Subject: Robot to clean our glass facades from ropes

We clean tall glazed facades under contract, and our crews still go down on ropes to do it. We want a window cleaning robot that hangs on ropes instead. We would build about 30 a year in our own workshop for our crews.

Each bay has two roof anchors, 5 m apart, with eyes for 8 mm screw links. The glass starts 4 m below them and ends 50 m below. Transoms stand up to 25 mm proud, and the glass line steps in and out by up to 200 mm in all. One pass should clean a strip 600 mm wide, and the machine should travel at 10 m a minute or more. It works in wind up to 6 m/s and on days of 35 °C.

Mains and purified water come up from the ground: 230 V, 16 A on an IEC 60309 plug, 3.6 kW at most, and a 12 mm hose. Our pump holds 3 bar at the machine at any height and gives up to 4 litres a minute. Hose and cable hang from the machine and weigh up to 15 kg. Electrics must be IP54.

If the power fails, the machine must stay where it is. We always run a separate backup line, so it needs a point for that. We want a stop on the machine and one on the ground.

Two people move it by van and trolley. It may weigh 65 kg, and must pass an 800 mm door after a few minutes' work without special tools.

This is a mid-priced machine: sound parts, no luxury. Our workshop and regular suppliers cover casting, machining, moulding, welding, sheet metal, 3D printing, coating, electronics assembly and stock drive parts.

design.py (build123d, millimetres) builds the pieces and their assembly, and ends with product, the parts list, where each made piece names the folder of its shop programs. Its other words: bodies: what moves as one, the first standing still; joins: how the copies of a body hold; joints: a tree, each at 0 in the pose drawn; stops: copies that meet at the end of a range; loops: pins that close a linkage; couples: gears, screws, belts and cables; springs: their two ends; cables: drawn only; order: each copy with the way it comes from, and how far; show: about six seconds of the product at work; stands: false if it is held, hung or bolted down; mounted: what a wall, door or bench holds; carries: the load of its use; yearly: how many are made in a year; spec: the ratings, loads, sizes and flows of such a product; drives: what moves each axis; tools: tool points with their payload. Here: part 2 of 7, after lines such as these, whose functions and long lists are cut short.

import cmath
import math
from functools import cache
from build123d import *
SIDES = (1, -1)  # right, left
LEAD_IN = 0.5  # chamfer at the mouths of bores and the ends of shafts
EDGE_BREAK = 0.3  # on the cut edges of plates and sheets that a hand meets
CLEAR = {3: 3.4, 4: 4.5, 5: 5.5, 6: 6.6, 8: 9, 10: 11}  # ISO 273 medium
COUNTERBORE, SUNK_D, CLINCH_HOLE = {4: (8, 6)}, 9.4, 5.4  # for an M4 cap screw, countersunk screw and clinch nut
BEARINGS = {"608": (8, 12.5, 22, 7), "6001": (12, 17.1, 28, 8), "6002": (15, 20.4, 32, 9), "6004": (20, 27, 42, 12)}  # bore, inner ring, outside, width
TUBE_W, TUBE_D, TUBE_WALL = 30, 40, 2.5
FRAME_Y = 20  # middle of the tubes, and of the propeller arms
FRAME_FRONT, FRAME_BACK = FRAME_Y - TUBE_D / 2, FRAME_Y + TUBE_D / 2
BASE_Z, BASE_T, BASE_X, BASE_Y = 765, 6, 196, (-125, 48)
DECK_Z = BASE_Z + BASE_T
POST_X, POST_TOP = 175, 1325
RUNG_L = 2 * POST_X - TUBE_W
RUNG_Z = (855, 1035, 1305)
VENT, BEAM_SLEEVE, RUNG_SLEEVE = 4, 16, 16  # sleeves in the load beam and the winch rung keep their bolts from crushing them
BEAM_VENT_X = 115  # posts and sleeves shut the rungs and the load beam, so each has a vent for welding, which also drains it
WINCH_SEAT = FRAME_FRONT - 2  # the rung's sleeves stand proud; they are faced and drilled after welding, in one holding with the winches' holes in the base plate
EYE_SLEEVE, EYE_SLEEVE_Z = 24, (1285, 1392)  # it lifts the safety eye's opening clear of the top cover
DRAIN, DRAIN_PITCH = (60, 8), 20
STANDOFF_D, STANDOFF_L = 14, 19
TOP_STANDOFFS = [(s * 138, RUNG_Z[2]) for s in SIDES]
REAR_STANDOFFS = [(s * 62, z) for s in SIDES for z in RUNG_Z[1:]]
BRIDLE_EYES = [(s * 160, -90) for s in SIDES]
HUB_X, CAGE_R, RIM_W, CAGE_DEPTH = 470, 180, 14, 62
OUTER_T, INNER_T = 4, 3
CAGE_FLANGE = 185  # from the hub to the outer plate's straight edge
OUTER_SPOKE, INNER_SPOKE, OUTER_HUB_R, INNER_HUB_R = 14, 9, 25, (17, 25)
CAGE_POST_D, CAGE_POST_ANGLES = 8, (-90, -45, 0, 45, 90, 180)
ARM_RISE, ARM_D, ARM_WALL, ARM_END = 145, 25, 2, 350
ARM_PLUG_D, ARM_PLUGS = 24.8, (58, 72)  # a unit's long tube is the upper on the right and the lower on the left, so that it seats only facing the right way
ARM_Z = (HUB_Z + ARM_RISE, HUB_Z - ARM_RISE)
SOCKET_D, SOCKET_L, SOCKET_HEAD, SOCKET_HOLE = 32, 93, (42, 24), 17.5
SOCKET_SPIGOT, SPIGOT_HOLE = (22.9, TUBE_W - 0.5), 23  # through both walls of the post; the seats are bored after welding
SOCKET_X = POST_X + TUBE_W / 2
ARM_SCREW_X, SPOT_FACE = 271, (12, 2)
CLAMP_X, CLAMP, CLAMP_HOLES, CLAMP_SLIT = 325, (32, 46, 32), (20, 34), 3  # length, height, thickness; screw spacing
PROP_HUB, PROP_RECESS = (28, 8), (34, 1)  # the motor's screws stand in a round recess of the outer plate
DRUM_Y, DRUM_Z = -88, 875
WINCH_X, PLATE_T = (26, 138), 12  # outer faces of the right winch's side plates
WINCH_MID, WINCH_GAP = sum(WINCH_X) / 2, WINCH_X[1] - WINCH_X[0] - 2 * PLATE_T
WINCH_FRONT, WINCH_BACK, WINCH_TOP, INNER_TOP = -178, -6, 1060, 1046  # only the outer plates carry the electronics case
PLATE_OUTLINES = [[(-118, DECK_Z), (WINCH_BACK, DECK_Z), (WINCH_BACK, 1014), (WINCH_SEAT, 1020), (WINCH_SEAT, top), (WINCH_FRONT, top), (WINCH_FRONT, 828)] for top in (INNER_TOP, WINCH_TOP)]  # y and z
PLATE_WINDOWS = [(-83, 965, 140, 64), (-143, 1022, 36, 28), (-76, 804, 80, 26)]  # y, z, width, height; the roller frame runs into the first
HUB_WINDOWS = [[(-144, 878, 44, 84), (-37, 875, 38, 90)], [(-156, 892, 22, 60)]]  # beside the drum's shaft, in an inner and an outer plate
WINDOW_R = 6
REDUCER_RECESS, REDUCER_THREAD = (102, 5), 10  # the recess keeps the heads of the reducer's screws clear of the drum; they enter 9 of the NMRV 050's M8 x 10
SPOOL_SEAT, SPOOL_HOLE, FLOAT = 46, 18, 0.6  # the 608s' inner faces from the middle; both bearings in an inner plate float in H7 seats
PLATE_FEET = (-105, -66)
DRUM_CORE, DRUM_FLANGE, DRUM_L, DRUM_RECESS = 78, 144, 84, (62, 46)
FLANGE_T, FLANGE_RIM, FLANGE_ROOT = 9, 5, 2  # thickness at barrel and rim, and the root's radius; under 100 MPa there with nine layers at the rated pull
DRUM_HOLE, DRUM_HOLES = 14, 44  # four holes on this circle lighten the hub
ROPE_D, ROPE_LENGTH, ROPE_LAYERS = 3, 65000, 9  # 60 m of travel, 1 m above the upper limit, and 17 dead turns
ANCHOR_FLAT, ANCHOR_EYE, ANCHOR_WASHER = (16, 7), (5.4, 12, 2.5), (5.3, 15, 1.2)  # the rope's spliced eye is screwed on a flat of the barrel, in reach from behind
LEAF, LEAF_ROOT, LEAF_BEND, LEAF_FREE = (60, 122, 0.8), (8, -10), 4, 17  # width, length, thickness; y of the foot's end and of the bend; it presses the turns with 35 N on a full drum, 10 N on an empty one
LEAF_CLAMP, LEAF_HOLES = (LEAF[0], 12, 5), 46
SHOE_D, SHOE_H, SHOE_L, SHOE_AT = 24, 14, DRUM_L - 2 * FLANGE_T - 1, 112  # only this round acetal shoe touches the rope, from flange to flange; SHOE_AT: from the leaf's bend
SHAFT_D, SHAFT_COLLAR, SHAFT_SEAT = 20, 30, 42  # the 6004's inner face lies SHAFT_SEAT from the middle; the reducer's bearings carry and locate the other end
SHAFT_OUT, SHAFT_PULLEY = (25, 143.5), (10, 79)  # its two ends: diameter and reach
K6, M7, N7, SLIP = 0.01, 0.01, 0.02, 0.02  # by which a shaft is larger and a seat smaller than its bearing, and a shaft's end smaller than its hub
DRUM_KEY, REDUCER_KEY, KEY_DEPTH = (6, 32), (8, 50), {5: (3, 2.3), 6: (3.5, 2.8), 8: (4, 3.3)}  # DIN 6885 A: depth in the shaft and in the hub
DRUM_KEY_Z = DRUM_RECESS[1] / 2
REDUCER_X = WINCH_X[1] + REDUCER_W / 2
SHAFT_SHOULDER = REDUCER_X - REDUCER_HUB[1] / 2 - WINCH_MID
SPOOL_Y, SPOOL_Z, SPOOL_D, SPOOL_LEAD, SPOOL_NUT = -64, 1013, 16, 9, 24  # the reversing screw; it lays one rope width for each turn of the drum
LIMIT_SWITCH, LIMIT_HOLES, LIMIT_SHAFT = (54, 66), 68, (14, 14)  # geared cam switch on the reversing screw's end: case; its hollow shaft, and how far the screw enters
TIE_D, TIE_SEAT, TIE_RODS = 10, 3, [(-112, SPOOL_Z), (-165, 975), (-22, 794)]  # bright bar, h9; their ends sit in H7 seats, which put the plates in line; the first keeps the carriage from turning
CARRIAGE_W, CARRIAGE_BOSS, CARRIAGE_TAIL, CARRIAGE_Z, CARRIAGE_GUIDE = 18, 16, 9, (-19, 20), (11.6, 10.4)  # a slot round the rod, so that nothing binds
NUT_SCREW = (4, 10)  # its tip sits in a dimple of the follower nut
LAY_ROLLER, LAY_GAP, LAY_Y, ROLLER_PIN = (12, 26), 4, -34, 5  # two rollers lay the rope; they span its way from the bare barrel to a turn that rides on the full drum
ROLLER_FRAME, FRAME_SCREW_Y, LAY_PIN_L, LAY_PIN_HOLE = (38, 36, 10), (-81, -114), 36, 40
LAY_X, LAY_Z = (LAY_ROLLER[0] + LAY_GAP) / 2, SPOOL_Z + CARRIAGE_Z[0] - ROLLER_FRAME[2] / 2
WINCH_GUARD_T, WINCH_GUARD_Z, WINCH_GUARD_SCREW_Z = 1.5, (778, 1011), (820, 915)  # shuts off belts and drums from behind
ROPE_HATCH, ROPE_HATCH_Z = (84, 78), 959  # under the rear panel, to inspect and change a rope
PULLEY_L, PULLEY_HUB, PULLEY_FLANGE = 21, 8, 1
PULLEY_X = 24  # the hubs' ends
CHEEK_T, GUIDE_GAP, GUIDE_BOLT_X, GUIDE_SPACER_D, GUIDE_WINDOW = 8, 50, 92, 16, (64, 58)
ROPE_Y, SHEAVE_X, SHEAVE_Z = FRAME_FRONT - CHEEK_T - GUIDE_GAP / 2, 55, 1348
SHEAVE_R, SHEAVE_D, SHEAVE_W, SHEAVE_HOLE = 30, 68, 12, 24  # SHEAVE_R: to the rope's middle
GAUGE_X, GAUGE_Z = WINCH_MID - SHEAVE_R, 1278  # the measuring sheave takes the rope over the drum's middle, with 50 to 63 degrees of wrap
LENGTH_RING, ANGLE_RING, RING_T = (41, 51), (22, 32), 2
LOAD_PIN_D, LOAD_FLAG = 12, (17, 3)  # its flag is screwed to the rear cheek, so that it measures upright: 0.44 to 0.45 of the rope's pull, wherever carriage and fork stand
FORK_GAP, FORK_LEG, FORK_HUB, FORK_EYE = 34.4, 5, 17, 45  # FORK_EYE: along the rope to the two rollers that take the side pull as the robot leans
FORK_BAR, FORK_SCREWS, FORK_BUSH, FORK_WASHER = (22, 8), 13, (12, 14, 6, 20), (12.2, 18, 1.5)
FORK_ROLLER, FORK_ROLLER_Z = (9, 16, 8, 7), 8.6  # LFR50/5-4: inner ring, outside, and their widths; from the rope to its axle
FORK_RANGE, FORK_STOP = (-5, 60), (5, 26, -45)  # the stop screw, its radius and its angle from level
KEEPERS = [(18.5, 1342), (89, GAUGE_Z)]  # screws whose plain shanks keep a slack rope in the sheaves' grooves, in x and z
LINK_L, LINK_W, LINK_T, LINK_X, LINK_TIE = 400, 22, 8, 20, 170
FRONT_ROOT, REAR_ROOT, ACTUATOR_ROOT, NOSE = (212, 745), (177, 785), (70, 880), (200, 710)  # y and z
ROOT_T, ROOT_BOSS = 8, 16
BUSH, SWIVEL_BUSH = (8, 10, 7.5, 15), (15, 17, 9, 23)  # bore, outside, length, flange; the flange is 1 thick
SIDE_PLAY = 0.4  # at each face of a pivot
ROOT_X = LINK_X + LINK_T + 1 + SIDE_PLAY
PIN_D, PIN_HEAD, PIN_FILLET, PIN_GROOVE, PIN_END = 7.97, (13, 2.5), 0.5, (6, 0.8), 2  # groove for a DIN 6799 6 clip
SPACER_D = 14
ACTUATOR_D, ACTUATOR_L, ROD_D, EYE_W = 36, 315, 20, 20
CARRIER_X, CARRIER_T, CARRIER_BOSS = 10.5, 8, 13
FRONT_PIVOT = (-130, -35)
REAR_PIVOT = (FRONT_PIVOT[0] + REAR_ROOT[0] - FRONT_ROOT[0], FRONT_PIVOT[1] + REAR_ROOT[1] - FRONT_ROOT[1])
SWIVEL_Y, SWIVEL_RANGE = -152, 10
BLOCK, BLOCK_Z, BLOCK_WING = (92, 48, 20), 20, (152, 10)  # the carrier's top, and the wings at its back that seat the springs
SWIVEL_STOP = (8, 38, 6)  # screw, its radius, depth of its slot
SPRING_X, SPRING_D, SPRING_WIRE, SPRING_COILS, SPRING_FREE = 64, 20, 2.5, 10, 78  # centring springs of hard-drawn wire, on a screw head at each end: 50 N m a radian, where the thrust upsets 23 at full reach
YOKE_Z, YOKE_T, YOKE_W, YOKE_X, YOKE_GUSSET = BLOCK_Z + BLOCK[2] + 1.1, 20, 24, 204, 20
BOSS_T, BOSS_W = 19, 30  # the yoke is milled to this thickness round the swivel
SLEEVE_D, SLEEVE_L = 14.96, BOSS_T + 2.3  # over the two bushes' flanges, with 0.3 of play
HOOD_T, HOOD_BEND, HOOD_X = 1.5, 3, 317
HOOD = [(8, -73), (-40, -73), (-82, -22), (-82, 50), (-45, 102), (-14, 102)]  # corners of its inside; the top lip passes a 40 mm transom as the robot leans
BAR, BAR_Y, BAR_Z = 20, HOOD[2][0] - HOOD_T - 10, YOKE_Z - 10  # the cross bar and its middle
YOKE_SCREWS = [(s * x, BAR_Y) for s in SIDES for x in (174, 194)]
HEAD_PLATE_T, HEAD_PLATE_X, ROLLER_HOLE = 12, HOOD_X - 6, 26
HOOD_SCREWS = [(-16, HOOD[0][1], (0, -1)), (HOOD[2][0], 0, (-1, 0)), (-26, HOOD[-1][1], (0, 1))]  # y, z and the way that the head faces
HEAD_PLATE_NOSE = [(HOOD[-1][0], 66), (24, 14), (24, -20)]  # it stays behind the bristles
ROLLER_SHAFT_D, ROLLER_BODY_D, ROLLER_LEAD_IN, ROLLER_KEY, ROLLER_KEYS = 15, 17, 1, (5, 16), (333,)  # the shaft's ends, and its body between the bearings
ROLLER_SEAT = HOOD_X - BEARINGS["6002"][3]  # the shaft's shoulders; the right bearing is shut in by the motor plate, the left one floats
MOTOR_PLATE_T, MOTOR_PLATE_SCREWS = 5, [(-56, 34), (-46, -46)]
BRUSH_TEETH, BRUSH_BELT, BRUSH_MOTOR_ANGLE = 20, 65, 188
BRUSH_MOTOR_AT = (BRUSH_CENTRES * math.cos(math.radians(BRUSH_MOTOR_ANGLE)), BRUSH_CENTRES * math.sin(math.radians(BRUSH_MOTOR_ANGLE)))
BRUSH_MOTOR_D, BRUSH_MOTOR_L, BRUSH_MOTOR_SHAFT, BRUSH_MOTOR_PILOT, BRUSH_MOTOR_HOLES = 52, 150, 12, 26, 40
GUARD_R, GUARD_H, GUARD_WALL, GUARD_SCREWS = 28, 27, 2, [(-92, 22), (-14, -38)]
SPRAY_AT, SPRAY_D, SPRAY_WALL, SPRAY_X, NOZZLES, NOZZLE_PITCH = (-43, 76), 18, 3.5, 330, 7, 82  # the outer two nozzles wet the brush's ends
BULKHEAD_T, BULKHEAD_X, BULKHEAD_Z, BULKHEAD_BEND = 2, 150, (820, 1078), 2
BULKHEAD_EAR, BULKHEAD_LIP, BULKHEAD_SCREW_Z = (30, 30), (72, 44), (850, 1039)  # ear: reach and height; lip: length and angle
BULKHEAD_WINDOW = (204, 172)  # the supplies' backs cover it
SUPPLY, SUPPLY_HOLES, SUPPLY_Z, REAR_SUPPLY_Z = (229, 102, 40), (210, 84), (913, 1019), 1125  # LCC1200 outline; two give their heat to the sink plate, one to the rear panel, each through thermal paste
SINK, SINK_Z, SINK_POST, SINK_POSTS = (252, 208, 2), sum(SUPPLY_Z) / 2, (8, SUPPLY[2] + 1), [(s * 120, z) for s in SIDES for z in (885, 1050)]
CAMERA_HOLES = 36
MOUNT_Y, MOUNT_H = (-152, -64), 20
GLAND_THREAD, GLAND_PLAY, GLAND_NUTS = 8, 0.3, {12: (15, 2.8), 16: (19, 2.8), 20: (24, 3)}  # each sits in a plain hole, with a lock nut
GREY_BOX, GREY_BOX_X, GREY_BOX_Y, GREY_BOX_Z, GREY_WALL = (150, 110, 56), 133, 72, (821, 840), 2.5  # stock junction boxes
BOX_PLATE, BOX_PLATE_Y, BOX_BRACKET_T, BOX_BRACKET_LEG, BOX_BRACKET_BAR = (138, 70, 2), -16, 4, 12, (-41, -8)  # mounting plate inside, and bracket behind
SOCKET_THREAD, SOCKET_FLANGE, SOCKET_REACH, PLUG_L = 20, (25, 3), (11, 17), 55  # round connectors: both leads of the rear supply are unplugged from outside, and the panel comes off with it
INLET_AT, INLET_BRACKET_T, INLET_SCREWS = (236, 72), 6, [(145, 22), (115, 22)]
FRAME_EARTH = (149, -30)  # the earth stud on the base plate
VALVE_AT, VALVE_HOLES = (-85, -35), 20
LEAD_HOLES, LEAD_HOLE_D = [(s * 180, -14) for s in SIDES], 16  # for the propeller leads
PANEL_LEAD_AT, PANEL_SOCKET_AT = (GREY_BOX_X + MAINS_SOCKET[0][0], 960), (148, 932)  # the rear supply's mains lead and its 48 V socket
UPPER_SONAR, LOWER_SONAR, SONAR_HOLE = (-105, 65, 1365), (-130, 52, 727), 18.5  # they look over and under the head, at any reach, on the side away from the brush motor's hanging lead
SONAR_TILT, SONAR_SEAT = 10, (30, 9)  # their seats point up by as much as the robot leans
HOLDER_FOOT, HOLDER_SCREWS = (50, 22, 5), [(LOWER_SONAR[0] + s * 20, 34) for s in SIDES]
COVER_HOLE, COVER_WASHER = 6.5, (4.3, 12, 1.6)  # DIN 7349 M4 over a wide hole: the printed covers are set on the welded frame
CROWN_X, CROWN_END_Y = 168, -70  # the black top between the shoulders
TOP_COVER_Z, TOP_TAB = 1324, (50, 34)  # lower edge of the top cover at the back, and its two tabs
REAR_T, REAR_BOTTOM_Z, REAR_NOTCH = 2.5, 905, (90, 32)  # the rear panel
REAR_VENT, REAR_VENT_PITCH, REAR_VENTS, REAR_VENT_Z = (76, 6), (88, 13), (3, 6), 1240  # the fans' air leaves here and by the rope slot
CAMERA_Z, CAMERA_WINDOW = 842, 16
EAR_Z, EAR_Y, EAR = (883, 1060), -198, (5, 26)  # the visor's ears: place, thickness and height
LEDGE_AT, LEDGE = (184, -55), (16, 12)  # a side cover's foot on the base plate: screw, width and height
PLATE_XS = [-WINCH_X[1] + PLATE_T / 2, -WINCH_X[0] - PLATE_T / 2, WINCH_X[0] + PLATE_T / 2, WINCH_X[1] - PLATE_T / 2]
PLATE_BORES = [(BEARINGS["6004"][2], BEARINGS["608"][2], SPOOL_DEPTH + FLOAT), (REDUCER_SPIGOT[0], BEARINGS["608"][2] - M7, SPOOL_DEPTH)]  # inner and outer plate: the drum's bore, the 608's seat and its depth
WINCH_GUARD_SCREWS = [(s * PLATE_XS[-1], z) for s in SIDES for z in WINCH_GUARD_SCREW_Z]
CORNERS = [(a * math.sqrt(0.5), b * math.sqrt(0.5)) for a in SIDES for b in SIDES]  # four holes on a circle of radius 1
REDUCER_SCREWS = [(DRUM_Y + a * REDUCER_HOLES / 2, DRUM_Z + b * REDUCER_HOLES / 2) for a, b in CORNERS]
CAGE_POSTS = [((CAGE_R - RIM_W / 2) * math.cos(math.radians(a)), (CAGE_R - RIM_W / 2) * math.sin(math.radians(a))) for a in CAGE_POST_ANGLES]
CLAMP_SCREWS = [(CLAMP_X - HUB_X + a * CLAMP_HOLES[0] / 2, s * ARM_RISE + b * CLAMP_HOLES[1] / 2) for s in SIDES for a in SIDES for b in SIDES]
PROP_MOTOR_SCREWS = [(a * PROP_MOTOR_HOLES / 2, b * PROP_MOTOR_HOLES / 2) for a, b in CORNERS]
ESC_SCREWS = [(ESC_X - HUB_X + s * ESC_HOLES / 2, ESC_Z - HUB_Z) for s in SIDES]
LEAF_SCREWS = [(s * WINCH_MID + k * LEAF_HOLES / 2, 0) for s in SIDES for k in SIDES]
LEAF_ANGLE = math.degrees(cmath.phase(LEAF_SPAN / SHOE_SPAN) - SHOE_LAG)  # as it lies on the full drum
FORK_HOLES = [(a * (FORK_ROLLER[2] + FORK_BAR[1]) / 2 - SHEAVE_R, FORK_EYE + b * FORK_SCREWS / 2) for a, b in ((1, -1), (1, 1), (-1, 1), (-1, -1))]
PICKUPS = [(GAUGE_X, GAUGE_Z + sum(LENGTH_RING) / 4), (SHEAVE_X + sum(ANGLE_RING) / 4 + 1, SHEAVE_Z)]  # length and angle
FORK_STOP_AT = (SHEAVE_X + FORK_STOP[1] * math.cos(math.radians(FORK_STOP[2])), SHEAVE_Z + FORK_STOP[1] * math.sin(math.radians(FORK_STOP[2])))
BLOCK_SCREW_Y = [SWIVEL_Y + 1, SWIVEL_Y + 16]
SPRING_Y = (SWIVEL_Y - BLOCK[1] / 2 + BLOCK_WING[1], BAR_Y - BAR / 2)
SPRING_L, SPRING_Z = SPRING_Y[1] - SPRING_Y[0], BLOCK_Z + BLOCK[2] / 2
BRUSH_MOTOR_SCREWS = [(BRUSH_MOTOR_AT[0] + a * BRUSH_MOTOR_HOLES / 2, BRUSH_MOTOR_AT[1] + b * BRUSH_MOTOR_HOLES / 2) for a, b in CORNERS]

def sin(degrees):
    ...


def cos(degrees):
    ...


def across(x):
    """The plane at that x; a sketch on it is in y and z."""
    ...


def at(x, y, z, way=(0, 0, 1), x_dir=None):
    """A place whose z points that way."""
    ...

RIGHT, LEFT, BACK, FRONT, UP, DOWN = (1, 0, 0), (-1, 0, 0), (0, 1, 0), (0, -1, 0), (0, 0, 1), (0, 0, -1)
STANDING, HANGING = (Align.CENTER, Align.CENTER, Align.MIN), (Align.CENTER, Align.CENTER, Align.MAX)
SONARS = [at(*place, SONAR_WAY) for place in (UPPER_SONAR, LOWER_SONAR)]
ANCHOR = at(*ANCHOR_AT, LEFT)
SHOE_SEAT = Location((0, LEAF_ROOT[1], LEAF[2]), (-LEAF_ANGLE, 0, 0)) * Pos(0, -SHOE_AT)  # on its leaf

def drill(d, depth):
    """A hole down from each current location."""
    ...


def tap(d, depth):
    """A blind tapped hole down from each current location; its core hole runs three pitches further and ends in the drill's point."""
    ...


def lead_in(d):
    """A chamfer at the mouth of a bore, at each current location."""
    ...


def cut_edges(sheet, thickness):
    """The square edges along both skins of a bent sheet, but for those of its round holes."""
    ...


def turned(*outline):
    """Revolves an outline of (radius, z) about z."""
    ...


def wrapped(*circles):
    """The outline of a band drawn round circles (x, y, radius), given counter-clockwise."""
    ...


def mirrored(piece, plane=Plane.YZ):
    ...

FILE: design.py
def make_rear_panel():
    with BuildPart() as panel:
        with BuildSketch() as outline:
            with Locations((0, REAR_BOTTOM_Z)):
                Rectangle(2 * (CROWN_X - 1), TOP_COVER_Z - 1 - REAR_BOTTOM_Z, align=(Align.CENTER, Align.MIN))
                Rectangle(*REAR_NOTCH, align=(Align.CENTER, Align.MIN), mode=Mode.SUBTRACT)  # for the actuator
            with Locations([(x * 1.05, TOP_COVER_Z) for x, _ in TOP_STANDOFFS]):
                Rectangle(TOP_TAB[0] + 16, TOP_TAB[1] + 1, align=(Align.CENTER, Align.MAX), mode=Mode.SUBTRACT)
            fillet(outline.vertices(), 2)
            with Locations(REAR_STANDOFFS):
                Circle(CLEAR[5] / 2, mode=Mode.SUBTRACT)
            with Locations((0, REAR_SUPPLY_Z)), GridLocations(*SUPPLY_HOLES, 2, 2):
                Circle(CLEAR[4] / 2, mode=Mode.SUBTRACT)
            with Locations(PANEL_LEAD_AT):
                Circle(LEAD_HOLE_D / 2, mode=Mode.SUBTRACT)
            with Locations(PANEL_SOCKET_AT):
                Circle((SOCKET_THREAD + GLAND_PLAY) / 2, mode=Mode.SUBTRACT)
            with Locations((0, REAR_VENT_Z)), GridLocations(*REAR_VENT_PITCH, *REAR_VENTS):
                SlotOverall(*REAR_VENT, mode=Mode.SUBTRACT)
        extrude(amount=REAR_T)
    return panel.part


# ---- Frame

def make_base_plate():
    with BuildPart() as plate:
        with BuildSketch() as outline:
            with Locations((0, sum(BASE_Y) / 2)):
                RectangleRounded(2 * BASE_X, BASE_Y[1] - BASE_Y[0], 6)
            with Locations([(s * WINCH_MID, DRUM_Y + k * DRAIN_PITCH) for s in SIDES for k in (-1, 0, 1)]):
                SlotOverall(*DRAIN, mode=Mode.SUBTRACT)  # drains under the drums
            for places, d in (([(x, y) for x in PLATE_XS for y in PLATE_FEET], CLEAR[6]), (BRIDLE_EYES, CLEAR[8]), (LEAD_HOLES, LEAD_HOLE_D), (INLET_SCREWS, 6), ([FRAME_EARTH, *HOLDER_SCREWS], 4), (LEAF_SCREWS, CLEAR[4]),
                              ([(s * LEDGE_AT[0], LEDGE_AT[1]) for s in SIDES], COVER_HOLE), ([(VALVE_AT[0] + s * VALVE_HOLES / 2, VALVE_AT[1]) for s in SIDES], CLEAR[4]),
                              ([(s * POST_X, FRAME_Y) for s in SIDES], 2 * VENT)):
                with Locations(places):
                    Circle(d / 2, mode=Mode.SUBTRACT)
        extrude(amount=BASE_T)
    return plate.part


def frame_tube(length, through=(), upright=()):
    """A length of the frame's tube along x, with cross holes (x, diameter) from the back and from above."""
    with BuildPart() as tube:
        with BuildSketch(Plane.YZ):
            RectangleRounded(TUBE_D, TUBE_W, TUBE_WALL + 0.5)
            RectangleRounded(TUBE_D - 2 * TUBE_WALL, TUBE_W - 2 * TUBE_WALL, 0.5, mode=Mode.SUBTRACT)
        extrude(amount=length / 2, both=True)
        for x, d in through:
            with Locations(at(x, TUBE_D / 2, 0, BACK)):
                drill(d, TUBE_D)
        for x, d in upright:
            with Locations((x, 0, TUBE_W / 2)):
                drill(d, TUBE_W)
    return tube.part


def make_post():
    return frame_tube(POST_TOP - DECK_Z, upright=[(z - (DECK_Z + POST_TOP) / 2, SPIGOT_HOLE) for z in ARM_Z])


def make_lower_rung():
    return frame_tube(RUNG_L, upright=[(0, VENT)])


def make_winch_rung():
    return frame_tube(RUNG_L, through=[(x, RUNG_SLEEVE) for x in PLATE_XS], upright=[(0, VENT)])


def make_load_beam():
    return frame_tube(RUNG_L, through=[(s * GUIDE_BOLT_X, BEAM_SLEEVE) for s in SIDES], upright=[(0, EYE_SLEEVE), (BEAM_VENT_X, VENT)])


def pillar(d, length, thread, depth, ends=2):
    """A round post along z, tapped at its top or at both ends."""
    with BuildPart() as post:
        Cylinder(d / 2, length, align=STANDING)
        chamfer(post.edges().filter_by(GeomType.CIRCLE), LEAD_IN)
        with Locations([at(0, 0, length), at(0, 0, 0, DOWN)][:ends]):
            tap(thread, depth)
    return post.part


def sleeve(d, bore, length):
    with BuildPart() as tube:
        Cylinder(d / 2, length, align=STANDING)
        chamfer(tube.edges().filter_by(GeomType.CIRCLE), 0.3)
        with Locations((0, 0, length)):
            drill(bore, length)
    return tube.part


def make_bolt_sleeve():
    return sleeve(BEAM_SLEEVE, CLEAR[8], TUBE_D)


def make_rung_sleeve():
    """A winch plate seats on its face at z = 0."""
    length = FRAME_BACK - WINCH_SEAT
    with BuildPart() as tube:
        Cylinder(RUNG_SLEEVE / 2, length, align=STANDING)
        chamfer(tube.edges().sort_by(Axis.Z)[-1], LEAD_IN)
        with Locations((0, 0, length)):
            drill(CLEAR[6], length)
    return tube.part


def make_eye_sleeve():
    return sleeve(EYE_SLEEVE, CLEAR[10], EYE_SLEEVE_Z[1] - EYE_SLEEVE_Z[0])


def make_standoff():
    return pillar(STANDOFF_D, STANDOFF_L, 4, 10, ends=1)


def make_box_standoff():
    return pillar(STANDOFF_D, GREY_BOX_Y - BOX_BRACKET_T - FRAME_BACK, 4, 10, ends=1)


def arm_socket(depth):
    (head_d, head_l), (spigot_d, spigot_l) = SOCKET_HEAD, SOCKET_SPIGOT
    with BuildPart() as socket:
        turned((0, -spigot_l), (spigot_d / 2 - LEAD_IN, -spigot_l), (spigot_d / 2, LEAD_IN - spigot_l), (spigot_d / 2, 0), (SOCKET_D / 2, 0), (SOCKET_D / 2, SOCKET_L - head_l - 5), (head_d / 2, SOCKET_L - head_l),
               (head_d / 2, SOCKET_L - 2), (head_d / 2 - 2, SOCKET_L), (0, SOCKET_L))
        with Locations((0, 0, SOCKET_L)):
            drill(ARM_D, depth)
            drill(SOCKET_HOLE, SOCKET_L + spigot_l)
            lead_in(ARM_D)
        with Locations(at(0, head_d / 2, ARM_SCREW_X - SOCKET_X, BACK)):
            drill(*SPOT_FACE)
            drill(CLEAR[6], head_d / 2)
            drill(6, head_d)  # M6 in the far wall
    return socket.part


def make_arm_socket():
    return arm_socket(ARM_PLUGS[0])


def make_deep_arm_socket():
    return arm_socket(ARM_PLUGS[1])


def make_sensor_holder():
    """Hangs under the base plate, and aims the lower distance sensor."""
    (width, thick), drop = SONAR_SEAT, BASE_Z - LOWER_SONAR[2]
    with BuildPart() as holder:
        with BuildSketch(Plane(SONARS[1])):
            Circle(width / 2)
            Rectangle(width, drop + thick, align=(Align.CENTER, Align.MAX))
            Circle(SONAR_HOLE / 2, mode=Mode.SUBTRACT)
        extrude(amount=-thick)
        split(bisect_by=Plane.XY.offset(BASE_Z), keep=Keep.BOTTOM)
        with BuildSketch(Plane.XY.offset(BASE_Z)):
            with Locations((LOWER_SONAR[0], HOLDER_SCREWS[0][1] + 2)):
                RectangleRounded(*HOLDER_FOOT[:2], 3)
            with Locations(HOLDER_SCREWS):
                Circle(CLEAR[4] / 2, mode=Mode.SUBTRACT)
        extrude(amount=-HOLDER_FOOT[2])
    return holder.part


def make_root_plate():
    with BuildPart() as plate:
        with BuildSketch():
            add(wrapped((FRAME_FRONT + 5, BASE_Z - 8, 5), (*NOSE, 12), (*FRONT_ROOT, ROOT_BOSS), (*REAR_ROOT, ROOT_BOSS), (*ACTUATOR_ROOT, ROOT_BOSS), (FRAME_FRONT, RUNG_Z[0], 0)))
            with Locations((FRAME_BACK, BASE_Z)):
                Rectangle(60, 150, align=(Align.MAX, Align.MIN), mode=Mode.SUBTRACT)  # lies on the lower rung
            with Locations((BASE_Y[1], BASE_Z)):
                Rectangle(60, 3 * BASE_T, align=(Align.MAX, Align.MIN), mode=Mode.SUBTRACT)  # hooks round the base plate
            add(wrapped((78, 775, 8), (148, 768, 8), (78, 836, 8)), mode=Mode.SUBTRACT)
            with Locations(FRONT_ROOT, REAR_ROOT, ACTUATOR_ROOT):
                Circle(BUSH[0] / 2, mode=Mode.SUBTRACT)
            with Locations(NOSE):
                Circle(CLEAR[6] / 2, mode=Mode.SUBTRACT)
        extrude(amount=ROOT_T)
    return plate.part


def make_inlet_bracket():
    with BuildPart() as plate:
        with BuildSketch():
            add(wrapped((*INLET_SCREWS[1], 12), (*INLET_SCREWS[0], 14), (*INLET_AT, 22)))
            with Locations(INLET_SCREWS):
                Circle(CLEAR[6] / 2, mode=Mode.SUBTRACT)
            with Locations(INLET_AT):
                Circle(25.4 / 2, mode=Mode.SUBTRACT)
        extrude(amount=INLET_BRACKET_T)
    return plate.part


def bulkhead_web():
    with BuildSketch() as web:
        with Locations((0, BULKHEAD_Z[0])):
            Rectangle(2 * (BULKHEAD_X - BULKHEAD_BEND), BULKHEAD_Z[1] - BULKHEAD_Z[0], align=(Align.CENTER, Align.MIN))
        with Locations([(x, z) for x in (PLATE_XS[0], PLATE_XS[-1]) for z in BULKHEAD_SCREW_Z]):
            Circle(CLEAR[5] / 2, mode=Mode.SUBTRACT)
        with Locations((0, SINK_Z)):
            RectangleRounded(*BULKHEAD_WINDOW, 2 * WINDOW_R, mode=Mode.SUBTRACT)
        with Locations(SINK_POSTS):
            Circle(CLEAR[4] / 2, mode=Mode.SUBTRACT)
        with Locations([(s * CAMERA_HOLES / 2, CAMERA_Z) for s in SIDES]):
            Circle(CLEAR[3] / 2, mode=Mode.SUBTRACT)
    return web.sketch


def bulkhead_ear():
    """Bent up from the web's right edge; its root reaches half a thickness into the web."""
    t, r, (reach, height) = BULKHEAD_T, BULKHEAD_BEND, BULKHEAD_EAR
    with BuildPart() as ear:
        with BuildSketch(Plane.XZ):
            with BuildLine():
                FilletPolyline((BULKHEAD_X, reach), (BULKHEAD_X, t), (BULKHEAD_X - r - t / 2, t), radius=r)
                offset(amount=t, side=Side.LEFT)
            make_face()
        extrude(amount=height / 2, both=True)
        chamfer(cut_edges(ear.part, t), EDGE_BREAK)
    return ear.part


def make_bulkhead():
    """Carries the sink plate, the camera and the centre cover, and shields the drums from below. Its web lies in z = 0 and faces the viewer with +z."""
    t, r, (lip, angle) = BULKHEAD_T, BULKHEAD_BEND, BULKHEAD_LIP
    with BuildPart() as sheet:
        extrude(bulkhead_web(), amount=t)
        with BuildSketch(Plane.YZ):
            with BuildLine():
                inner = JernArc((BULKHEAD_Z[0], 0), (-1, 0), r, angle)
                outer = JernArc((BULKHEAD_Z[0], t), (-1, 0), r + t, angle)
                Polyline(inner @ 1, inner @ 1 + (inner % 1) * lip, outer @ 1 + (outer % 1) * lip, outer @ 1)
                Line(inner @ 0, outer @ 0)
            make_face()
        extrude(amount=BULKHEAD_X - r, both=True)
        chamfer(cut_edges(sheet.part, t), EDGE_BREAK)
        ear = bulkhead_ear()
        with Locations([(0, z) for z in EAR_Z]), PolarLocations(0, len(SIDES)):
            add(ear)
        with Locations([at(s * (BULKHEAD_X + t), z, WINCH_FRONT - EAR_Y, (s, 0, 0)) for s in SIDES for z in EAR_Z]):
            drill(CLINCH_HOLE, t)
    return sheet.part


# ---- Propeller units

def arm_tube(plug):
    """Its origin is the outer end; the inner end is turned to slide into its socket."""
    length, r, bore = ARM_END - SOCKET_X - SOCKET_L + plug, ARM_PLUG_D / 2, ARM_D / 2 - ARM_WALL
    with BuildPart() as tube:
        turned((bore, 0), (bore, -length), (r - LEAD_IN, -length), (r, LEAD_IN - length), (r, plug + 2 - length), (ARM_D / 2, plug + 3 - length), (ARM_D / 2, -LEAD_IN), (ARM_D / 2 - LEAD_IN, 0))
        with Locations(at(0, ARM_D / 2, ARM_SCREW_X - ARM_END, BACK)):
            drill(CLEAR[6], ARM_D)
    return tube.part


def make_arm_tube():
    return arm_tube(ARM_PLUGS[0])


def make_long_arm_tube():
    return arm_tube(ARM_PLUGS[1])


def clamp_outline():
    with BuildSketch() as outline:
        Rectangle(*CLAMP[1:])
        chamfer(outline.vertices().group_by(Axis.Y)[-1], 1)
    return outline.sketch


def make_arm_clamp():
    """A slit collar along z; the cage plate lies on its -y face."""
    length, height, thick = CLAMP
    outline = clamp_outline()
    with BuildPart() as clamp:
        with BuildSketch():
            add(outline)
            Circle(ARM_D / 2, mode=Mode.SUBTRACT)
        extrude(amount=length / 2, both=True)
        with Locations(at(0, 0, length / 2), at(0, 0, -length / 2, DOWN)):
            lead_in(ARM_D)
        Box(height, CLAMP_SLIT, length, align=(Align.MIN, Align.CENTER, Align.CENTER), mode=Mode.SUBTRACT)
        with Locations(at(0, -thick / 2, 0, FRONT)), GridLocations(CLAMP_HOLES[1], CLAMP_HOLES[0], 2, 2):
            drill(CLEAR[4], thick / 2)
            drill(4, thick)
    return clamp.part


def make_outer_cage():
    with BuildPart() as plate:
        with BuildSketch() as outline:
            Circle(CAGE_R)
            with Locations((-CAGE_FLANGE, 0)):
                Rectangle(CAGE_FLANGE, 2 * CAGE_R, align=(Align.MIN, Align.CENTER))
            Circle(CAGE_R - RIM_W, mode=Mode.SUBTRACT)
            for angle in (0, 90):
                Rectangle(2 * CAGE_R - RIM_W, OUTER_SPOKE, rotation=angle)
            Circle(OUTER_HUB_R)
            fillet([v for v in outline.vertices() if math.hypot(v.X, v.Y) < CAGE_R - 1], 12)
            fillet(outline.vertices().group_by(Axis.X)[0], 3)
            for places, d in ((CAGE_POSTS, CLEAR[4]), (CLAMP_SCREWS, CLEAR[4]), (PROP_MOTOR_SCREWS, CLEAR[3]), ([(x, s * y) for x, y in ESC_SCREWS for s in SIDES], CLEAR[3]), ([(0, 0)], 10)):
                with Locations(places):
                    Circle(d / 2, mode=Mode.SUBTRACT)
        extrude(amount=OUTER_T)
        with Locations(at(0, 0, 0, DOWN)):
            drill(*PROP_RECESS)
    return plate.part


def make_inner_cage():
    with BuildPart() as plate:
        with BuildSketch() as outline:
            Circle(CAGE_R)
            Circle(CAGE_R - RIM_W, mode=Mode.SUBTRACT)
            for angle in range(0, 180, 45):
                Rectangle(2 * CAGE_R - RIM_W, INNER_SPOKE, rotation=angle)
            Circle(INNER_HUB_R[1])
            fillet([v for v in outline.vertices() if CAGE_R / 2 < math.hypot(v.X, v.Y) < CAGE_R - 1], 8)
            fillet([v for v in outline.vertices() if math.hypot(v.X, v.Y) < CAGE_R / 2], 3)
            Circle(INNER_HUB_R[0], mode=Mode.SUBTRACT)
            with Locations(CAGE_POSTS):
                Circle(CLEAR[4] / 2, mode=Mode.SUBTRACT)
        extrude(amount=INNER_T)
    return plate.part


def make_cage_post():
    return pillar(CAGE_POST_D, CAGE_DEPTH, 4, 10)


# ---- Winches

@cache
def winch_plate(outer):
    """Drawn in y and z; its seats open toward +z. An outer plate centres the reducer, an inner one holds the floating bearings."""
    (bore, seat, depth), middle = PLATE_BORES[outer], PLATE_T / 2
    with BuildPart() as plate:
        with BuildSketch() as outline:
            Polygon(*PLATE_OUTLINES[outer], align=None)
            fillet(outline.vertices().filter_by(lambda v: v.Y == PLATE_OUTLINES[outer][2][1]), 5)
            for y, z, width, height in PLATE_WINDOWS + HUB_WINDOWS[outer]:
                with Locations((y, z)):
                    RectangleRounded(width, height, WINDOW_R, mode=Mode.SUBTRACT)
        extrude(amount=PLATE_T)
        with Locations((DRUM_Y, DRUM_Z, PLATE_T)):
            drill(bore, PLATE_T)
            lead_in(bore)
        with Locations((SPOOL_Y, SPOOL_Z, PLATE_T)):
            drill(seat, depth)
            lead_in(seat)
            drill(SPOOL_HOLE, PLATE_T)
        with Locations([(y, z, PLATE_T) for y, z in TIE_RODS]):
            drill(TIE_D, TIE_SEAT)
            drill(CLEAR[5], PLATE_T)
        with Locations([at(y, DECK_Z, middle, FRONT) for y in PLATE_FEET]):
            tap(6, 12)
        with Locations(at(WINCH_SEAT, RUNG_Z[1], middle, RIGHT)):
            tap(6, 15)
        if outer:
            with Locations((DRUM_Y, DRUM_Z, PLATE_T)):
                drill(*REDUCER_RECESS)
            with Locations([(y, z, PLATE_T) for y, z in REDUCER_SCREWS]):
                drill(CLEAR[8], PLATE_T)
            with Locations([(SPOOL_Y + s * LIMIT_HOLES / 2, SPOOL_Z, PLATE_T) for s in SIDES]):
                drill(4, PLATE_T)
            with Locations([at(y, WINCH_TOP, middle, BACK) for y in MOUNT_Y]):
                tap(6, 10)
            with Locations([at(WINCH_FRONT, z, middle, LEFT) for z in BULKHEAD_SCREW_Z]):
                tap(5, 10)
            with Locations([at(WINCH_BACK, z, middle, RIGHT) for z in WINCH_GUARD_SCREW_Z]):
                tap(4, 8)
    return plate.part


def make_winch_plate_a():
    return winch_plate(outer=True)


def make_winch_plate_b():
    return mirrored(make_winch_plate_a(), Plane.XY)


def make_winch_plate_c():
    return winch_plate(outer=False)


def make_winch_plate_d():
    return mirrored(make_winch_plate_c(), Plane.XY)


def hub_keyway(bore, width, length):
    """DIN 6885 keyway on the +x side of a bore along z."""
    with Locations((0, 0, 0)):
        Box(bore / 2 + KEY_DEPTH[width][1], width, length, align=(Align.MIN, Align.CENTER, Align.CENTER), mode=Mode.SUBTRACT)


def shaft_keyway(d, key, z):
    """DIN 6885 A keyseat on the +x side of a shaft along z."""
    with BuildSketch(across(d / 2 - KEY_DEPTH[key[0]][0])) as seat:
        with Locations((0, z)):
            SlotOverall(key[1], key[0], rotation=90)
    extrude(seat.sketch, d, mode=Mode.SUBTRACT)

def make_drum():
    (recess_d, recess_l), end, r = DRUM_RECESS, DRUM_L / 2, SHAFT_D / 2
    wall = end - FLANGE_T
    flange = [(DRUM_CORE / 2, end), (DRUM_FLANGE / 2, wall + FLANGE_RIM), (DRUM_FLANGE / 2, wall + 1), (DRUM_FLANGE / 2 - 1, wall), (DRUM_CORE / 2, wall)]
    with BuildPart() as drum:
        turned((r, end - LEAD_IN), (r + LEAD_IN, end), *flange, *[(x, -z) for x, z in flange[::-1]], (recess_d / 2, -end), (recess_d / 2, recess_l - end), (r + LEAD_IN, recess_l - end), (r, recess_l - end + LEAD_IN))
        fillet(drum.edges().filter_by(GeomType.CIRCLE).filter_by(lambda edge: abs(edge.radius - DRUM_CORE / 2) < 0.01 and abs(edge.center().Z) < end - 1), FLANGE_ROOT)
        hub_keyway(SHAFT_D, DRUM_KEY[0], DRUM_L)
        with Locations([(a * DRUM_HOLES / 2, b * DRUM_HOLES / 2, end) for a, b in CORNERS]):
            drill(DRUM_HOLE, DRUM_L)
        with Locations(ANCHOR):
            Box(DRUM_CORE, *ANCHOR_FLAT, align=STANDING, mode=Mode.SUBTRACT)
            tap(5, 10)
    return drum.part


def make_drum_shaft():
    (out_d, out_z), (pulley_d, pulley_z), c = SHAFT_OUT, SHAFT_PULLEY, LEAD_IN
    out_r, pulley_r, r, step = (out_d - SLIP) / 2, (pulley_d - SLIP) / 2, (SHAFT_D + K6) / 2, WINCH_X[1] - WINCH_MID
    with BuildPart() as shaft:
        turned((0, -pulley_z), (pulley_r - c, -pulley_z), (pulley_r, c - pulley_z), (pulley_r, -step), (r - c, -step), (r, c - step), (r, DRUM_L / 2), (SHAFT_COLLAR / 2, DRUM_L / 2),
               (SHAFT_COLLAR / 2, SHAFT_SHOULDER), (out_r, SHAFT_SHOULDER), (out_r, out_z - c), (out_r - c, out_z), (0, out_z))
        with Locations((0, 0, out_z)):
            tap(8, 18)
        shaft_keyway(SHAFT_D, DRUM_KEY, DRUM_KEY_Z)
        shaft_keyway(out_d, REDUCER_KEY, REDUCER_X - WINCH_MID)
        with Locations((pulley_d / 2 - 1, 0, PULLEY_X - PULLEY_HUB / 2 - WINCH_MID)):
            Box(2, pulley_d, 8, align=(Align.MIN, Align.CENTER, Align.CENTER), mode=Mode.SUBTRACT)  # flat for the pulley's set screw
    return shaft.part


def make_drum_sleeve():
    return sleeve(26, SHAFT_D + 0.5, SHAFT_SEAT - DRUM_L / 2 + DRUM_RECESS[1])


def make_tie_rod():
    return pillar(TIE_D, WINCH_GAP + 2 * TIE_SEAT, 5, 13)


def make_carriage():
    """Drawn about the reversing screw, in y and z; the roller frame lies on its flat underside."""
    rod, (foot, top) = TIE_RODS[0][0] - SPOOL_Y, CARRIAGE_Z
    with BuildPart() as block:
        with BuildSketch():
            add(wrapped((0, top - CARRIAGE_BOSS, CARRIAGE_BOSS), (rod, 0, CARRIAGE_TAIL), (rod - CARRIAGE_TAIL + 3, foot + 3, 3), (CARRIAGE_BOSS - 6, foot + 3, 3)))
            Circle(SPOOL_NUT / 2, mode=Mode.SUBTRACT)
            with Locations((rod, 0)):
                SlotOverall(*CARRIAGE_GUIDE, mode=Mode.SUBTRACT)
        extrude(amount=CARRIAGE_W / 2, both=True)
        with Locations(at(0, top, 0, BACK)):
            drill(NUT_SCREW[0], top)
        with Locations([at(y - SPOOL_Y, foot, 0, FRONT) for y in FRAME_SCREW_Y]):
            tap(4, 8)
    return block.part


def make_roller_frame():
    """Its origin lies under the middle of the two rollers."""
    (width, length, thick), screws = ROLLER_FRAME, [(0, y - LAY_Y) for y in FRAME_SCREW_Y]
    x, y = width / 2 - 3, length / 2 - 3
    with BuildPart() as frame:
        with BuildSketch():
            add(wrapped((x, -y, 3), (x, y, 3), (-x, y, 3), (-x, -y, 3), (*screws[1], 7)))
            RectangleRounded(2 * LAY_X + LAY_ROLLER[0] + 2, LAY_ROLLER[1] + 0.6, 0.8, mode=Mode.SUBTRACT)
            with Locations(screws):
                Circle(CLEAR[4] / 2, mode=Mode.SUBTRACT)
        extrude(amount=thick)
        with Locations([at(s * LAY_X, length / 2, thick / 2, BACK) for s in SIDES]):
            drill(ROLLER_PIN, LAY_PIN_HOLE)
    return frame.part


def make_lay_roller():
    return sleeve(LAY_ROLLER[0], ROLLER_PIN + 0.1, LAY_ROLLER[1])


def make_pressure_leaf():
    """Keeps the turns of a slack rope tight on the drum."""
    (width, length, thick), (heel, root) = LEAF, LEAF_ROOT
    with BuildPart() as leaf:
        with BuildSketch(Plane.YZ):
            with BuildLine():
                FilletPolyline((heel, thick), (root, thick), (root - length * cos(LEAF_ANGLE), thick + length * sin(LEAF_ANGLE)), radius=LEAF_BEND)
                offset(amount=thick, side=Side.LEFT)
            make_face()
        extrude(amount=width / 2, both=True)
        with Locations(Pos(0, 0, thick), SHOE_SEAT), GridLocations(LEAF_HOLES, 0, 2, 1):
            drill(CLEAR[4], thick)
    return leaf.part


def make_pressure_shoe():
    """Along x; its flat lies on z = 0."""
    with BuildPart() as shoe:
        with Locations(at(0, 0, SHOE_H - SHOE_D / 2, RIGHT)):
            Cylinder(SHOE_D / 2, SHOE_L)
        chamfer(shoe.edges().filter_by(GeomType.CIRCLE), 0.3)
        split(bisect_by=Plane.XY)
        with Locations(at(0, 0, 0, DOWN)), GridLocations(LEAF_HOLES, 0, 2, 1):
            tap(4, 8.5)
    return shoe.part


def make_leaf_clamp():
    with BuildPart() as bar:
        with BuildSketch():
            RectangleRounded(*LEAF_CLAMP[:2], 2)
            with GridLocations(LEAF_HOLES, 0, 2, 1):
                Circle(4 / 2, mode=Mode.SUBTRACT)
        extrude(amount=LEAF_CLAMP[2])
    return bar.part


def make_winch_guard():
    """Drawn in x and z."""
    with BuildPart() as guard:
        with BuildSketch():
            with Locations((0, sum(WINCH_GUARD_Z) / 2)):
                RectangleRounded(2 * WINCH_X[1] + 4, WINCH_GUARD_Z[1] - WINCH_GUARD_Z[0], 5)
            with Locations(WINCH_GUARD_SCREWS):
                Circle(CLEAR[5] / 2, mode=Mode.SUBTRACT)
            with Locations([(s * WINCH_MID, ROPE_HATCH_Z) for s in SIDES]):
                RectangleRounded(*ROPE_HATCH, WINDOW_R, mode=Mode.SUBTRACT)
        extrude(amount=WINCH_GUARD_T)
    return guard.part


# ---- Rope guides

def guide_cheek(holes):
    """Drawn in x and z."""
    with BuildPart() as plate:
        with BuildSketch():
            half = [(KEEPERS[1][0] - 6, GAUGE_Z - 3, 15), (GUIDE_BOLT_X, RUNG_Z[2], 15), (SHEAVE_X, SHEAVE_Z, 22)]
            add(wrapped(*half, *[(-x, z, r) for x, z, r in half[::-1]]))
            with Locations((0, RUNG_Z[2] - 2)):
                RectangleRounded(*GUIDE_WINDOW, WINDOW_R, mode=Mode.SUBTRACT)
            for x, z, d in [(GUIDE_BOLT_X, RUNG_Z[2], CLEAR[8]), (SHEAVE_X, SHEAVE_Z, LOAD_PIN_D), (GAUGE_X, GAUGE_Z, LOAD_PIN_D), *holes]:
                with Locations((x, z), (-x, z)):
                    Circle(d / 2, mode=Mode.SUBTRACT)
        extrude(amount=CHEEK_T)
    return plate.part


def make_front_guide_cheek():
    return guide_cheek([(x, z, CLEAR[4]) for x, z in KEEPERS] + [(x, z, 5) for x, z in PICKUPS])


def make_rear_guide_cheek():
    return guide_cheek([(*FORK_STOP_AT, FORK_STOP[0]), (GAUGE_X + LOAD_FLAG[0], GAUGE_Z, 4)] + [(x, z, 4) for x, z in KEEPERS])


def make_guide_spacer():
    return sleeve(GUIDE_SPACER_D, CLEAR[8], GUIDE_GAP)


def make_sheave():
    seat, width = BEARINGS["6001"][2] - N7, BEARINGS["6001"][3]
    with BuildPart() as sheave:
        Cylinder(SHEAVE_D / 2, SHEAVE_W)
        chamfer(sheave.edges().filter_by(GeomType.CIRCLE), LEAD_IN)
        with BuildSketch(Plane.XZ):
            with Locations((SHEAVE_D / 2, 0)):
                SlotCenterToCenter(2 * (SHEAVE_D / 2 - SHEAVE_R - 0.5), ROPE_D + 1)
        revolve(axis=Axis.Z, mode=Mode.SUBTRACT)
        with Locations((0, 0, SHEAVE_W / 2)):
            drill(LENGTH_RING[1], RING_T)
            drill(seat, (SHEAVE_W + width) / 2)
            drill(SHEAVE_HOLE, SHEAVE_W)
        with Locations((0, 0, SHEAVE_W / 2 - RING_T)):
            lead_in(seat)
    return sheave.part


def make_sheave_spacer():
    return sleeve(16, LOAD_PIN_D + 0.5, (FORK_GAP - FLOAT - BEARINGS["6001"][3]) / 2)


def make_gauge_spacer():
    return sleeve(16, LOAD_PIN_D + 0.5, (GUIDE_GAP - FLOAT - BEARINGS["6001"][3]) / 2)


def make_fork_leg():
    """The fork swings about the sheave's pin and follows the rope; drawn in x and z with the rope upright."""
    (pin, radius, angle), swing = FORK_STOP, FORK_RANGE[1] - FORK_RANGE[0]
    slot = [angle + FORK_RANGE[0] + k * swing / 2 for k in range(3)]
    with BuildPart() as leg:
        with BuildSketch():
            add(wrapped((0, 0, FORK_HUB), *[(radius * cos(a), radius * sin(a), pin + 3) for a in slot], *[(x, y, 5.5) for x, y in FORK_HOLES[1:]]))
            Circle(FORK_BUSH[1] / 2, mode=Mode.SUBTRACT)
            SlotArc(CenterArc((0, 0), radius, slot[0], swing, mode=Mode.PRIVATE), pin + 0.5, mode=Mode.SUBTRACT)
            with Locations(FORK_HOLES):
                Circle(CLEAR[4] / 2, mode=Mode.SUBTRACT)
        extrude(amount=FORK_LEG)
    return leg.part


def make_fork_bar():
    """Two of them join a fork's legs and hold its rollers' axles."""
    height, thick = FORK_BAR
    with BuildPart() as bar:
        Box(FORK_GAP, height, thick, align=STANDING)
        with Locations([(s * FORK_ROLLER_Z, 0, thick) for s in SIDES]):
            drill(ROLLER_PIN, thick)
        with Locations([at(s * FORK_GAP / 2, k * FORK_SCREWS / 2, thick / 2, (s, 0, 0)) for s in SIDES for k in SIDES]):
            tap(4, 9)
    return bar.part


# ---- Brush arm

def make_link():
    with BuildPart() as link:
        with BuildSketch():
            with Locations((LINK_L / 2, 0)):
                SlotCenterToCenter(LINK_L, LINK_W)
            with Locations((0, 0), (LINK_L, 0)):
                Circle(BUSH[1] / 2, mode=Mode.SUBTRACT)
            with Locations((LINK_TIE, 0)):
                Circle(CLEAR[6] / 2, mode=Mode.SUBTRACT)
        extrude(amount=LINK_T)
    return link.part


def pivot_pin(grip):
    (head_d, head_l), (groove_d, groove_w), r, c = PIN_HEAD, PIN_GROOVE, PIN_D / 2, LEAD_IN
    groove, end = grip + 2 * SIDE_PLAY, grip + 2 * SIDE_PLAY + groove_w + PIN_END
    with BuildPart() as pin:
        turned((0, -head_l), (head_d / 2, -head_l), (head_d / 2, 0), (r, 0), (r, groove), (groove_d / 2, groove), (groove_d / 2, groove + groove_w), (r, groove + groove_w), (r, end - c), (r - c, end), (0, end))
        fillet(pin.edges().filter_by(GeomType.CIRCLE).filter_by(lambda edge: abs(edge.radius - r) < 0.01).sort_by(Axis.Z)[0], PIN_FILLET)
    return pin.part


def make_root_pin():
    return pivot_pin(2 * (ROOT_X + ROOT_T))


def make_head_pin():
    return pivot_pin(2 * (LINK_X + LINK_T))


def make_link_tie():
    return pillar(SPACER_D, 2 * LINK_X, 6, 14)


def make_nose_tie():
    return pillar(SPACER_D, 2 * ROOT_X, 6, 12)


def make_eye_spacer():
    return sleeve(SPACER_D, 8.5, ROOT_X - EYE_W / 2 - SIDE_PLAY)


def make_carrier_cheek():
    """Drawn in the head's y and z."""
    ends = [SWIVEL_Y + s * BLOCK[1] / 2 for s in SIDES]
    with BuildPart() as plate:
        with BuildSketch():
            add(wrapped((*FRONT_PIVOT, CARRIER_BOSS), (ends[0], BLOCK_Z, 0), (ends[1], BLOCK_Z, 0), (*REAR_PIVOT, CARRIER_BOSS)))
            with Locations(FRONT_PIVOT, REAR_PIVOT):
                Circle(BUSH[0] / 2, mode=Mode.SUBTRACT)
        extrude(amount=CARRIER_T)
        with Locations([at(y, BLOCK_Z, CARRIER_T / 2, BACK) for y in BLOCK_SCREW_Y]):
            tap(4, 7)
    return plate.part


def make_carrier_block():
    """Its underside's middle is the origin, on the swivel's axis."""
    pin, radius, depth = SWIVEL_STOP
    with BuildPart() as block:
        with BuildSketch() as outline:
            Rectangle(*BLOCK[:2])
            with Locations((0, -BLOCK[1] / 2)):
                Rectangle(*BLOCK_WING, align=(Align.CENTER, Align.MIN))
            fillet(outline.vertices().filter_by(lambda v: abs(v.X) < SPRING_X), 6.5)
            fillet(outline.vertices().filter_by(lambda v: abs(v.X) > SPRING_X), 2)
        extrude(amount=BLOCK[2])
        with Locations((0, 0, BLOCK[2])):
            drill(8, BLOCK[2])  # M8 for the swivel's bolt
        with Locations([(s * (CARRIER_X + CARRIER_T / 2), y - SWIVEL_Y, BLOCK[2]) for s in SIDES for y in BLOCK_SCREW_Y]):
            drill(CLEAR[4], BLOCK[2])
            drill(*COUNTERBORE[4])
        with BuildSketch(Plane.XY.offset(BLOCK[2])):
            SlotArc(CenterArc((0, 0), radius, -SWIVEL_RANGE, 2 * SWIVEL_RANGE, mode=Mode.PRIVATE), pin + 0.2)
        extrude(amount=-depth, mode=Mode.SUBTRACT)
        with Locations([at(s * SPRING_X, SPRING_Y[0] - SWIVEL_Y, SPRING_Z - BLOCK_Z, BACK) for s in SIDES]):
            drill(8, BLOCK_WING[1])  # M8 for the screws that centre the springs
    return block.part


def make_swivel_sleeve():
    return sleeve(SLEEVE_D, 8.5, SLEEVE_L)


def make_centring_spring():
    with BuildPart() as spring:
        Cylinder(SPRING_D / 2, SPRING_L, align=STANDING)
        Cylinder(SPRING_D / 2 - SPRING_WIRE, SPRING_L, align=STANDING, mode=Mode.SUBTRACT)
    return spring.part


# ---- Brush head

def make_yoke():
    """Drawn in the head's x and y."""
    rear, front = SWIVEL_Y - YOKE_W / 2, BAR_Y + BAR / 2
    foot = YOKE_SCREWS[0][0] - 10
    half = [(YOKE_X, rear), (YOKE_X, front), (foot, front), (foot, front - BAR), (foot - YOKE_GUSSET, rear + YOKE_W), (30, rear + YOKE_W), (14, rear + YOKE_W + 5)]
    with BuildPart() as yoke:
        with BuildSketch() as outline:
            Polygon(*half, *[(-x, y) for x, y in half[::-1]], align=None)
            fillet(outline.vertices(), 5)
            for places, d in ((YOKE_SCREWS, CLEAR[6]), ([(0, SWIVEL_Y)], SWIVEL_BUSH[1]), ([(SWIVEL_STOP[1], SWIVEL_Y)], SWIVEL_STOP[0])):
                with Locations(places):
                    Circle(d / 2, mode=Mode.SUBTRACT)
        extrude(amount=YOKE_T)
        with Locations((0, SWIVEL_Y, BOSS_T)):
            Box(BOSS_W, 2 * YOKE_W, YOKE_T, align=STANDING, mode=Mode.SUBTRACT)
        with Locations(at(0, SWIVEL_Y, BOSS_T), at(0, SWIVEL_Y, 0, DOWN)):
            lead_in(SWIVEL_BUSH[1])
    return yoke.part


def make_cross_bar():
    with BuildPart() as bar:
        Box(2 * HOOD_X, BAR, BAR)
        with Locations([(x, 0, BAR / 2) for x, _ in YOKE_SCREWS]):
            drill(6, BAR)
        with Locations([at(s * HEAD_PLATE_X, -BAR / 2, 0, FRONT) for s in SIDES]):
            drill(CLEAR[6], BAR)
        with Locations([at(s * SPRING_X, -BAR / 2, SPRING_Z - BAR_Z, FRONT) for s in SIDES]):
            drill(8, BAR)  # M8 for the screws that centre the springs
    return bar.part


def make_hood():
    with BuildPart() as hood:
        with BuildSketch(Plane.YZ):
            with BuildLine():
                FilletPolyline(*HOOD, radius=HOOD_BEND)
                offset(amount=HOOD_T, side=Side.LEFT)
            make_face()
        extrude(amount=HOOD_X, both=True)
        chamfer(cut_edges(hood.part, HOOD_T), EDGE_BREAK)
        for places, d in ((HOOD_SCREWS, CLEAR[4]), ([(HOOD[2][0], BAR_Z, (-1, 0))], CLEAR[6])):
            with Locations([at(s * HEAD_PLATE_X, y + HOOD_T * way[0], z + HOOD_T * way[1], (0, *way)) for s in SIDES for y, z, way in places]):
                drill(d, HOOD_T)
    return hood.part


def head_plate(seat, depth, tapped=()):
    """Drawn in the head's y and z; its bearing seat opens toward +z."""
    middle = HEAD_PLATE_T / 2
    with BuildPart() as plate:
        with BuildSketch() as outline:
            Polygon(*(HOOD + HEAD_PLATE_NOSE)[::-1], align=None)
            fillet(outline.vertices(), HOOD_BEND + 1)
        extrude(amount=HEAD_PLATE_T)
        with Locations((0, 0, HEAD_PLATE_T)):
            drill(seat, depth)
            lead_in(seat)
            drill(ROLLER_HOLE, HEAD_PLATE_T)
        with Locations((*SPRAY_AT, HEAD_PLATE_T)):
            drill(SPRAY_D + 0.2, HEAD_PLATE_T)
        for y, z in tapped:
            with Locations((y, z, HEAD_PLATE_T)):
                drill(5, HEAD_PLATE_T)
        with Locations([at(y, z, middle, (*way, 0)) for y, z, way in HOOD_SCREWS]):
            tap(4, 8)
        with Locations(at(HOOD[2][0], BAR_Z, middle, LEFT)):
            tap(6, 15)
        with Locations(at(HOOD[-1][0], SPRAY_AT[1], middle, RIGHT)):
            drill(6, HOOD[-1][0] - SPRAY_AT[0])  # M6 set screw, which holds the spray bar's aim
    return plate.part


def make_left_head_plate():
    return head_plate(BEARINGS["6002"][2], HEAD_PLATE_T)  # H7 right through


def make_right_head_plate():
    return head_plate(BEARINGS["6002"][2] - N7, BEARINGS["6002"][3], MOTOR_PLATE_SCREWS)


def make_motor_plate():
    with BuildPart() as plate:
        with BuildSketch():
            add(wrapped((0, 0, GUARD_R + 2), (*MOTOR_PLATE_SCREWS[0], 11), (*GUARD_SCREWS[0], 9), (*BRUSH_MOTOR_AT, GUARD_R + 2), (*MOTOR_PLATE_SCREWS[1], 11), (*GUARD_SCREWS[1], 9)))
            with Locations(MOTOR_PLATE_SCREWS):
                SlotCenterToCenter(3, CLEAR[5], rotation=BRUSH_MOTOR_ANGLE, mode=Mode.SUBTRACT)  # the belt is tensioned in these
            for places, d in (([(0, 0)], ROLLER_HOLE), ([BRUSH_MOTOR_AT], BRUSH_MOTOR_PILOT + 0.3), (BRUSH_MOTOR_SCREWS, CLEAR[4]), (GUARD_SCREWS, 4)):
                with Locations(places):
                    Circle(d / 2, mode=Mode.SUBTRACT)
        extrude(amount=MOTOR_PLATE_T)
    return plate.part


def make_belt_guard():
    with BuildPart() as guard:
        with BuildSketch():
            add(wrapped((0, 0, GUARD_R), (*BRUSH_MOTOR_AT, GUARD_R)))
        extrude(amount=GUARD_H)
        fillet(guard.edges().group_by(Axis.Z)[-1], 3)
        with BuildSketch():
            for y, z in GUARD_SCREWS:
                add(wrapped((y, z, 6), (y, z - math.copysign(12, z), 9)))
        extrude(amount=4)
        with BuildSketch():
            add(wrapped((0, 0, GUARD_R - GUARD_WALL), (*BRUSH_MOTOR_AT, GUARD_R - GUARD_WALL)))
        extrude(amount=GUARD_H - GUARD_WALL, mode=Mode.SUBTRACT)
        with Locations((0, 0, GUARD_H)):
            drill(30, GUARD_H)
        with Locations([(y, z, 4) for y, z in GUARD_SCREWS]):
            drill(CLEAR[4], 4)
    return guard.part


def roller_shaft_d(z):
    return ROLLER_BODY_D if abs(z) < ROLLER_SEAT else ROLLER_SHAFT_D
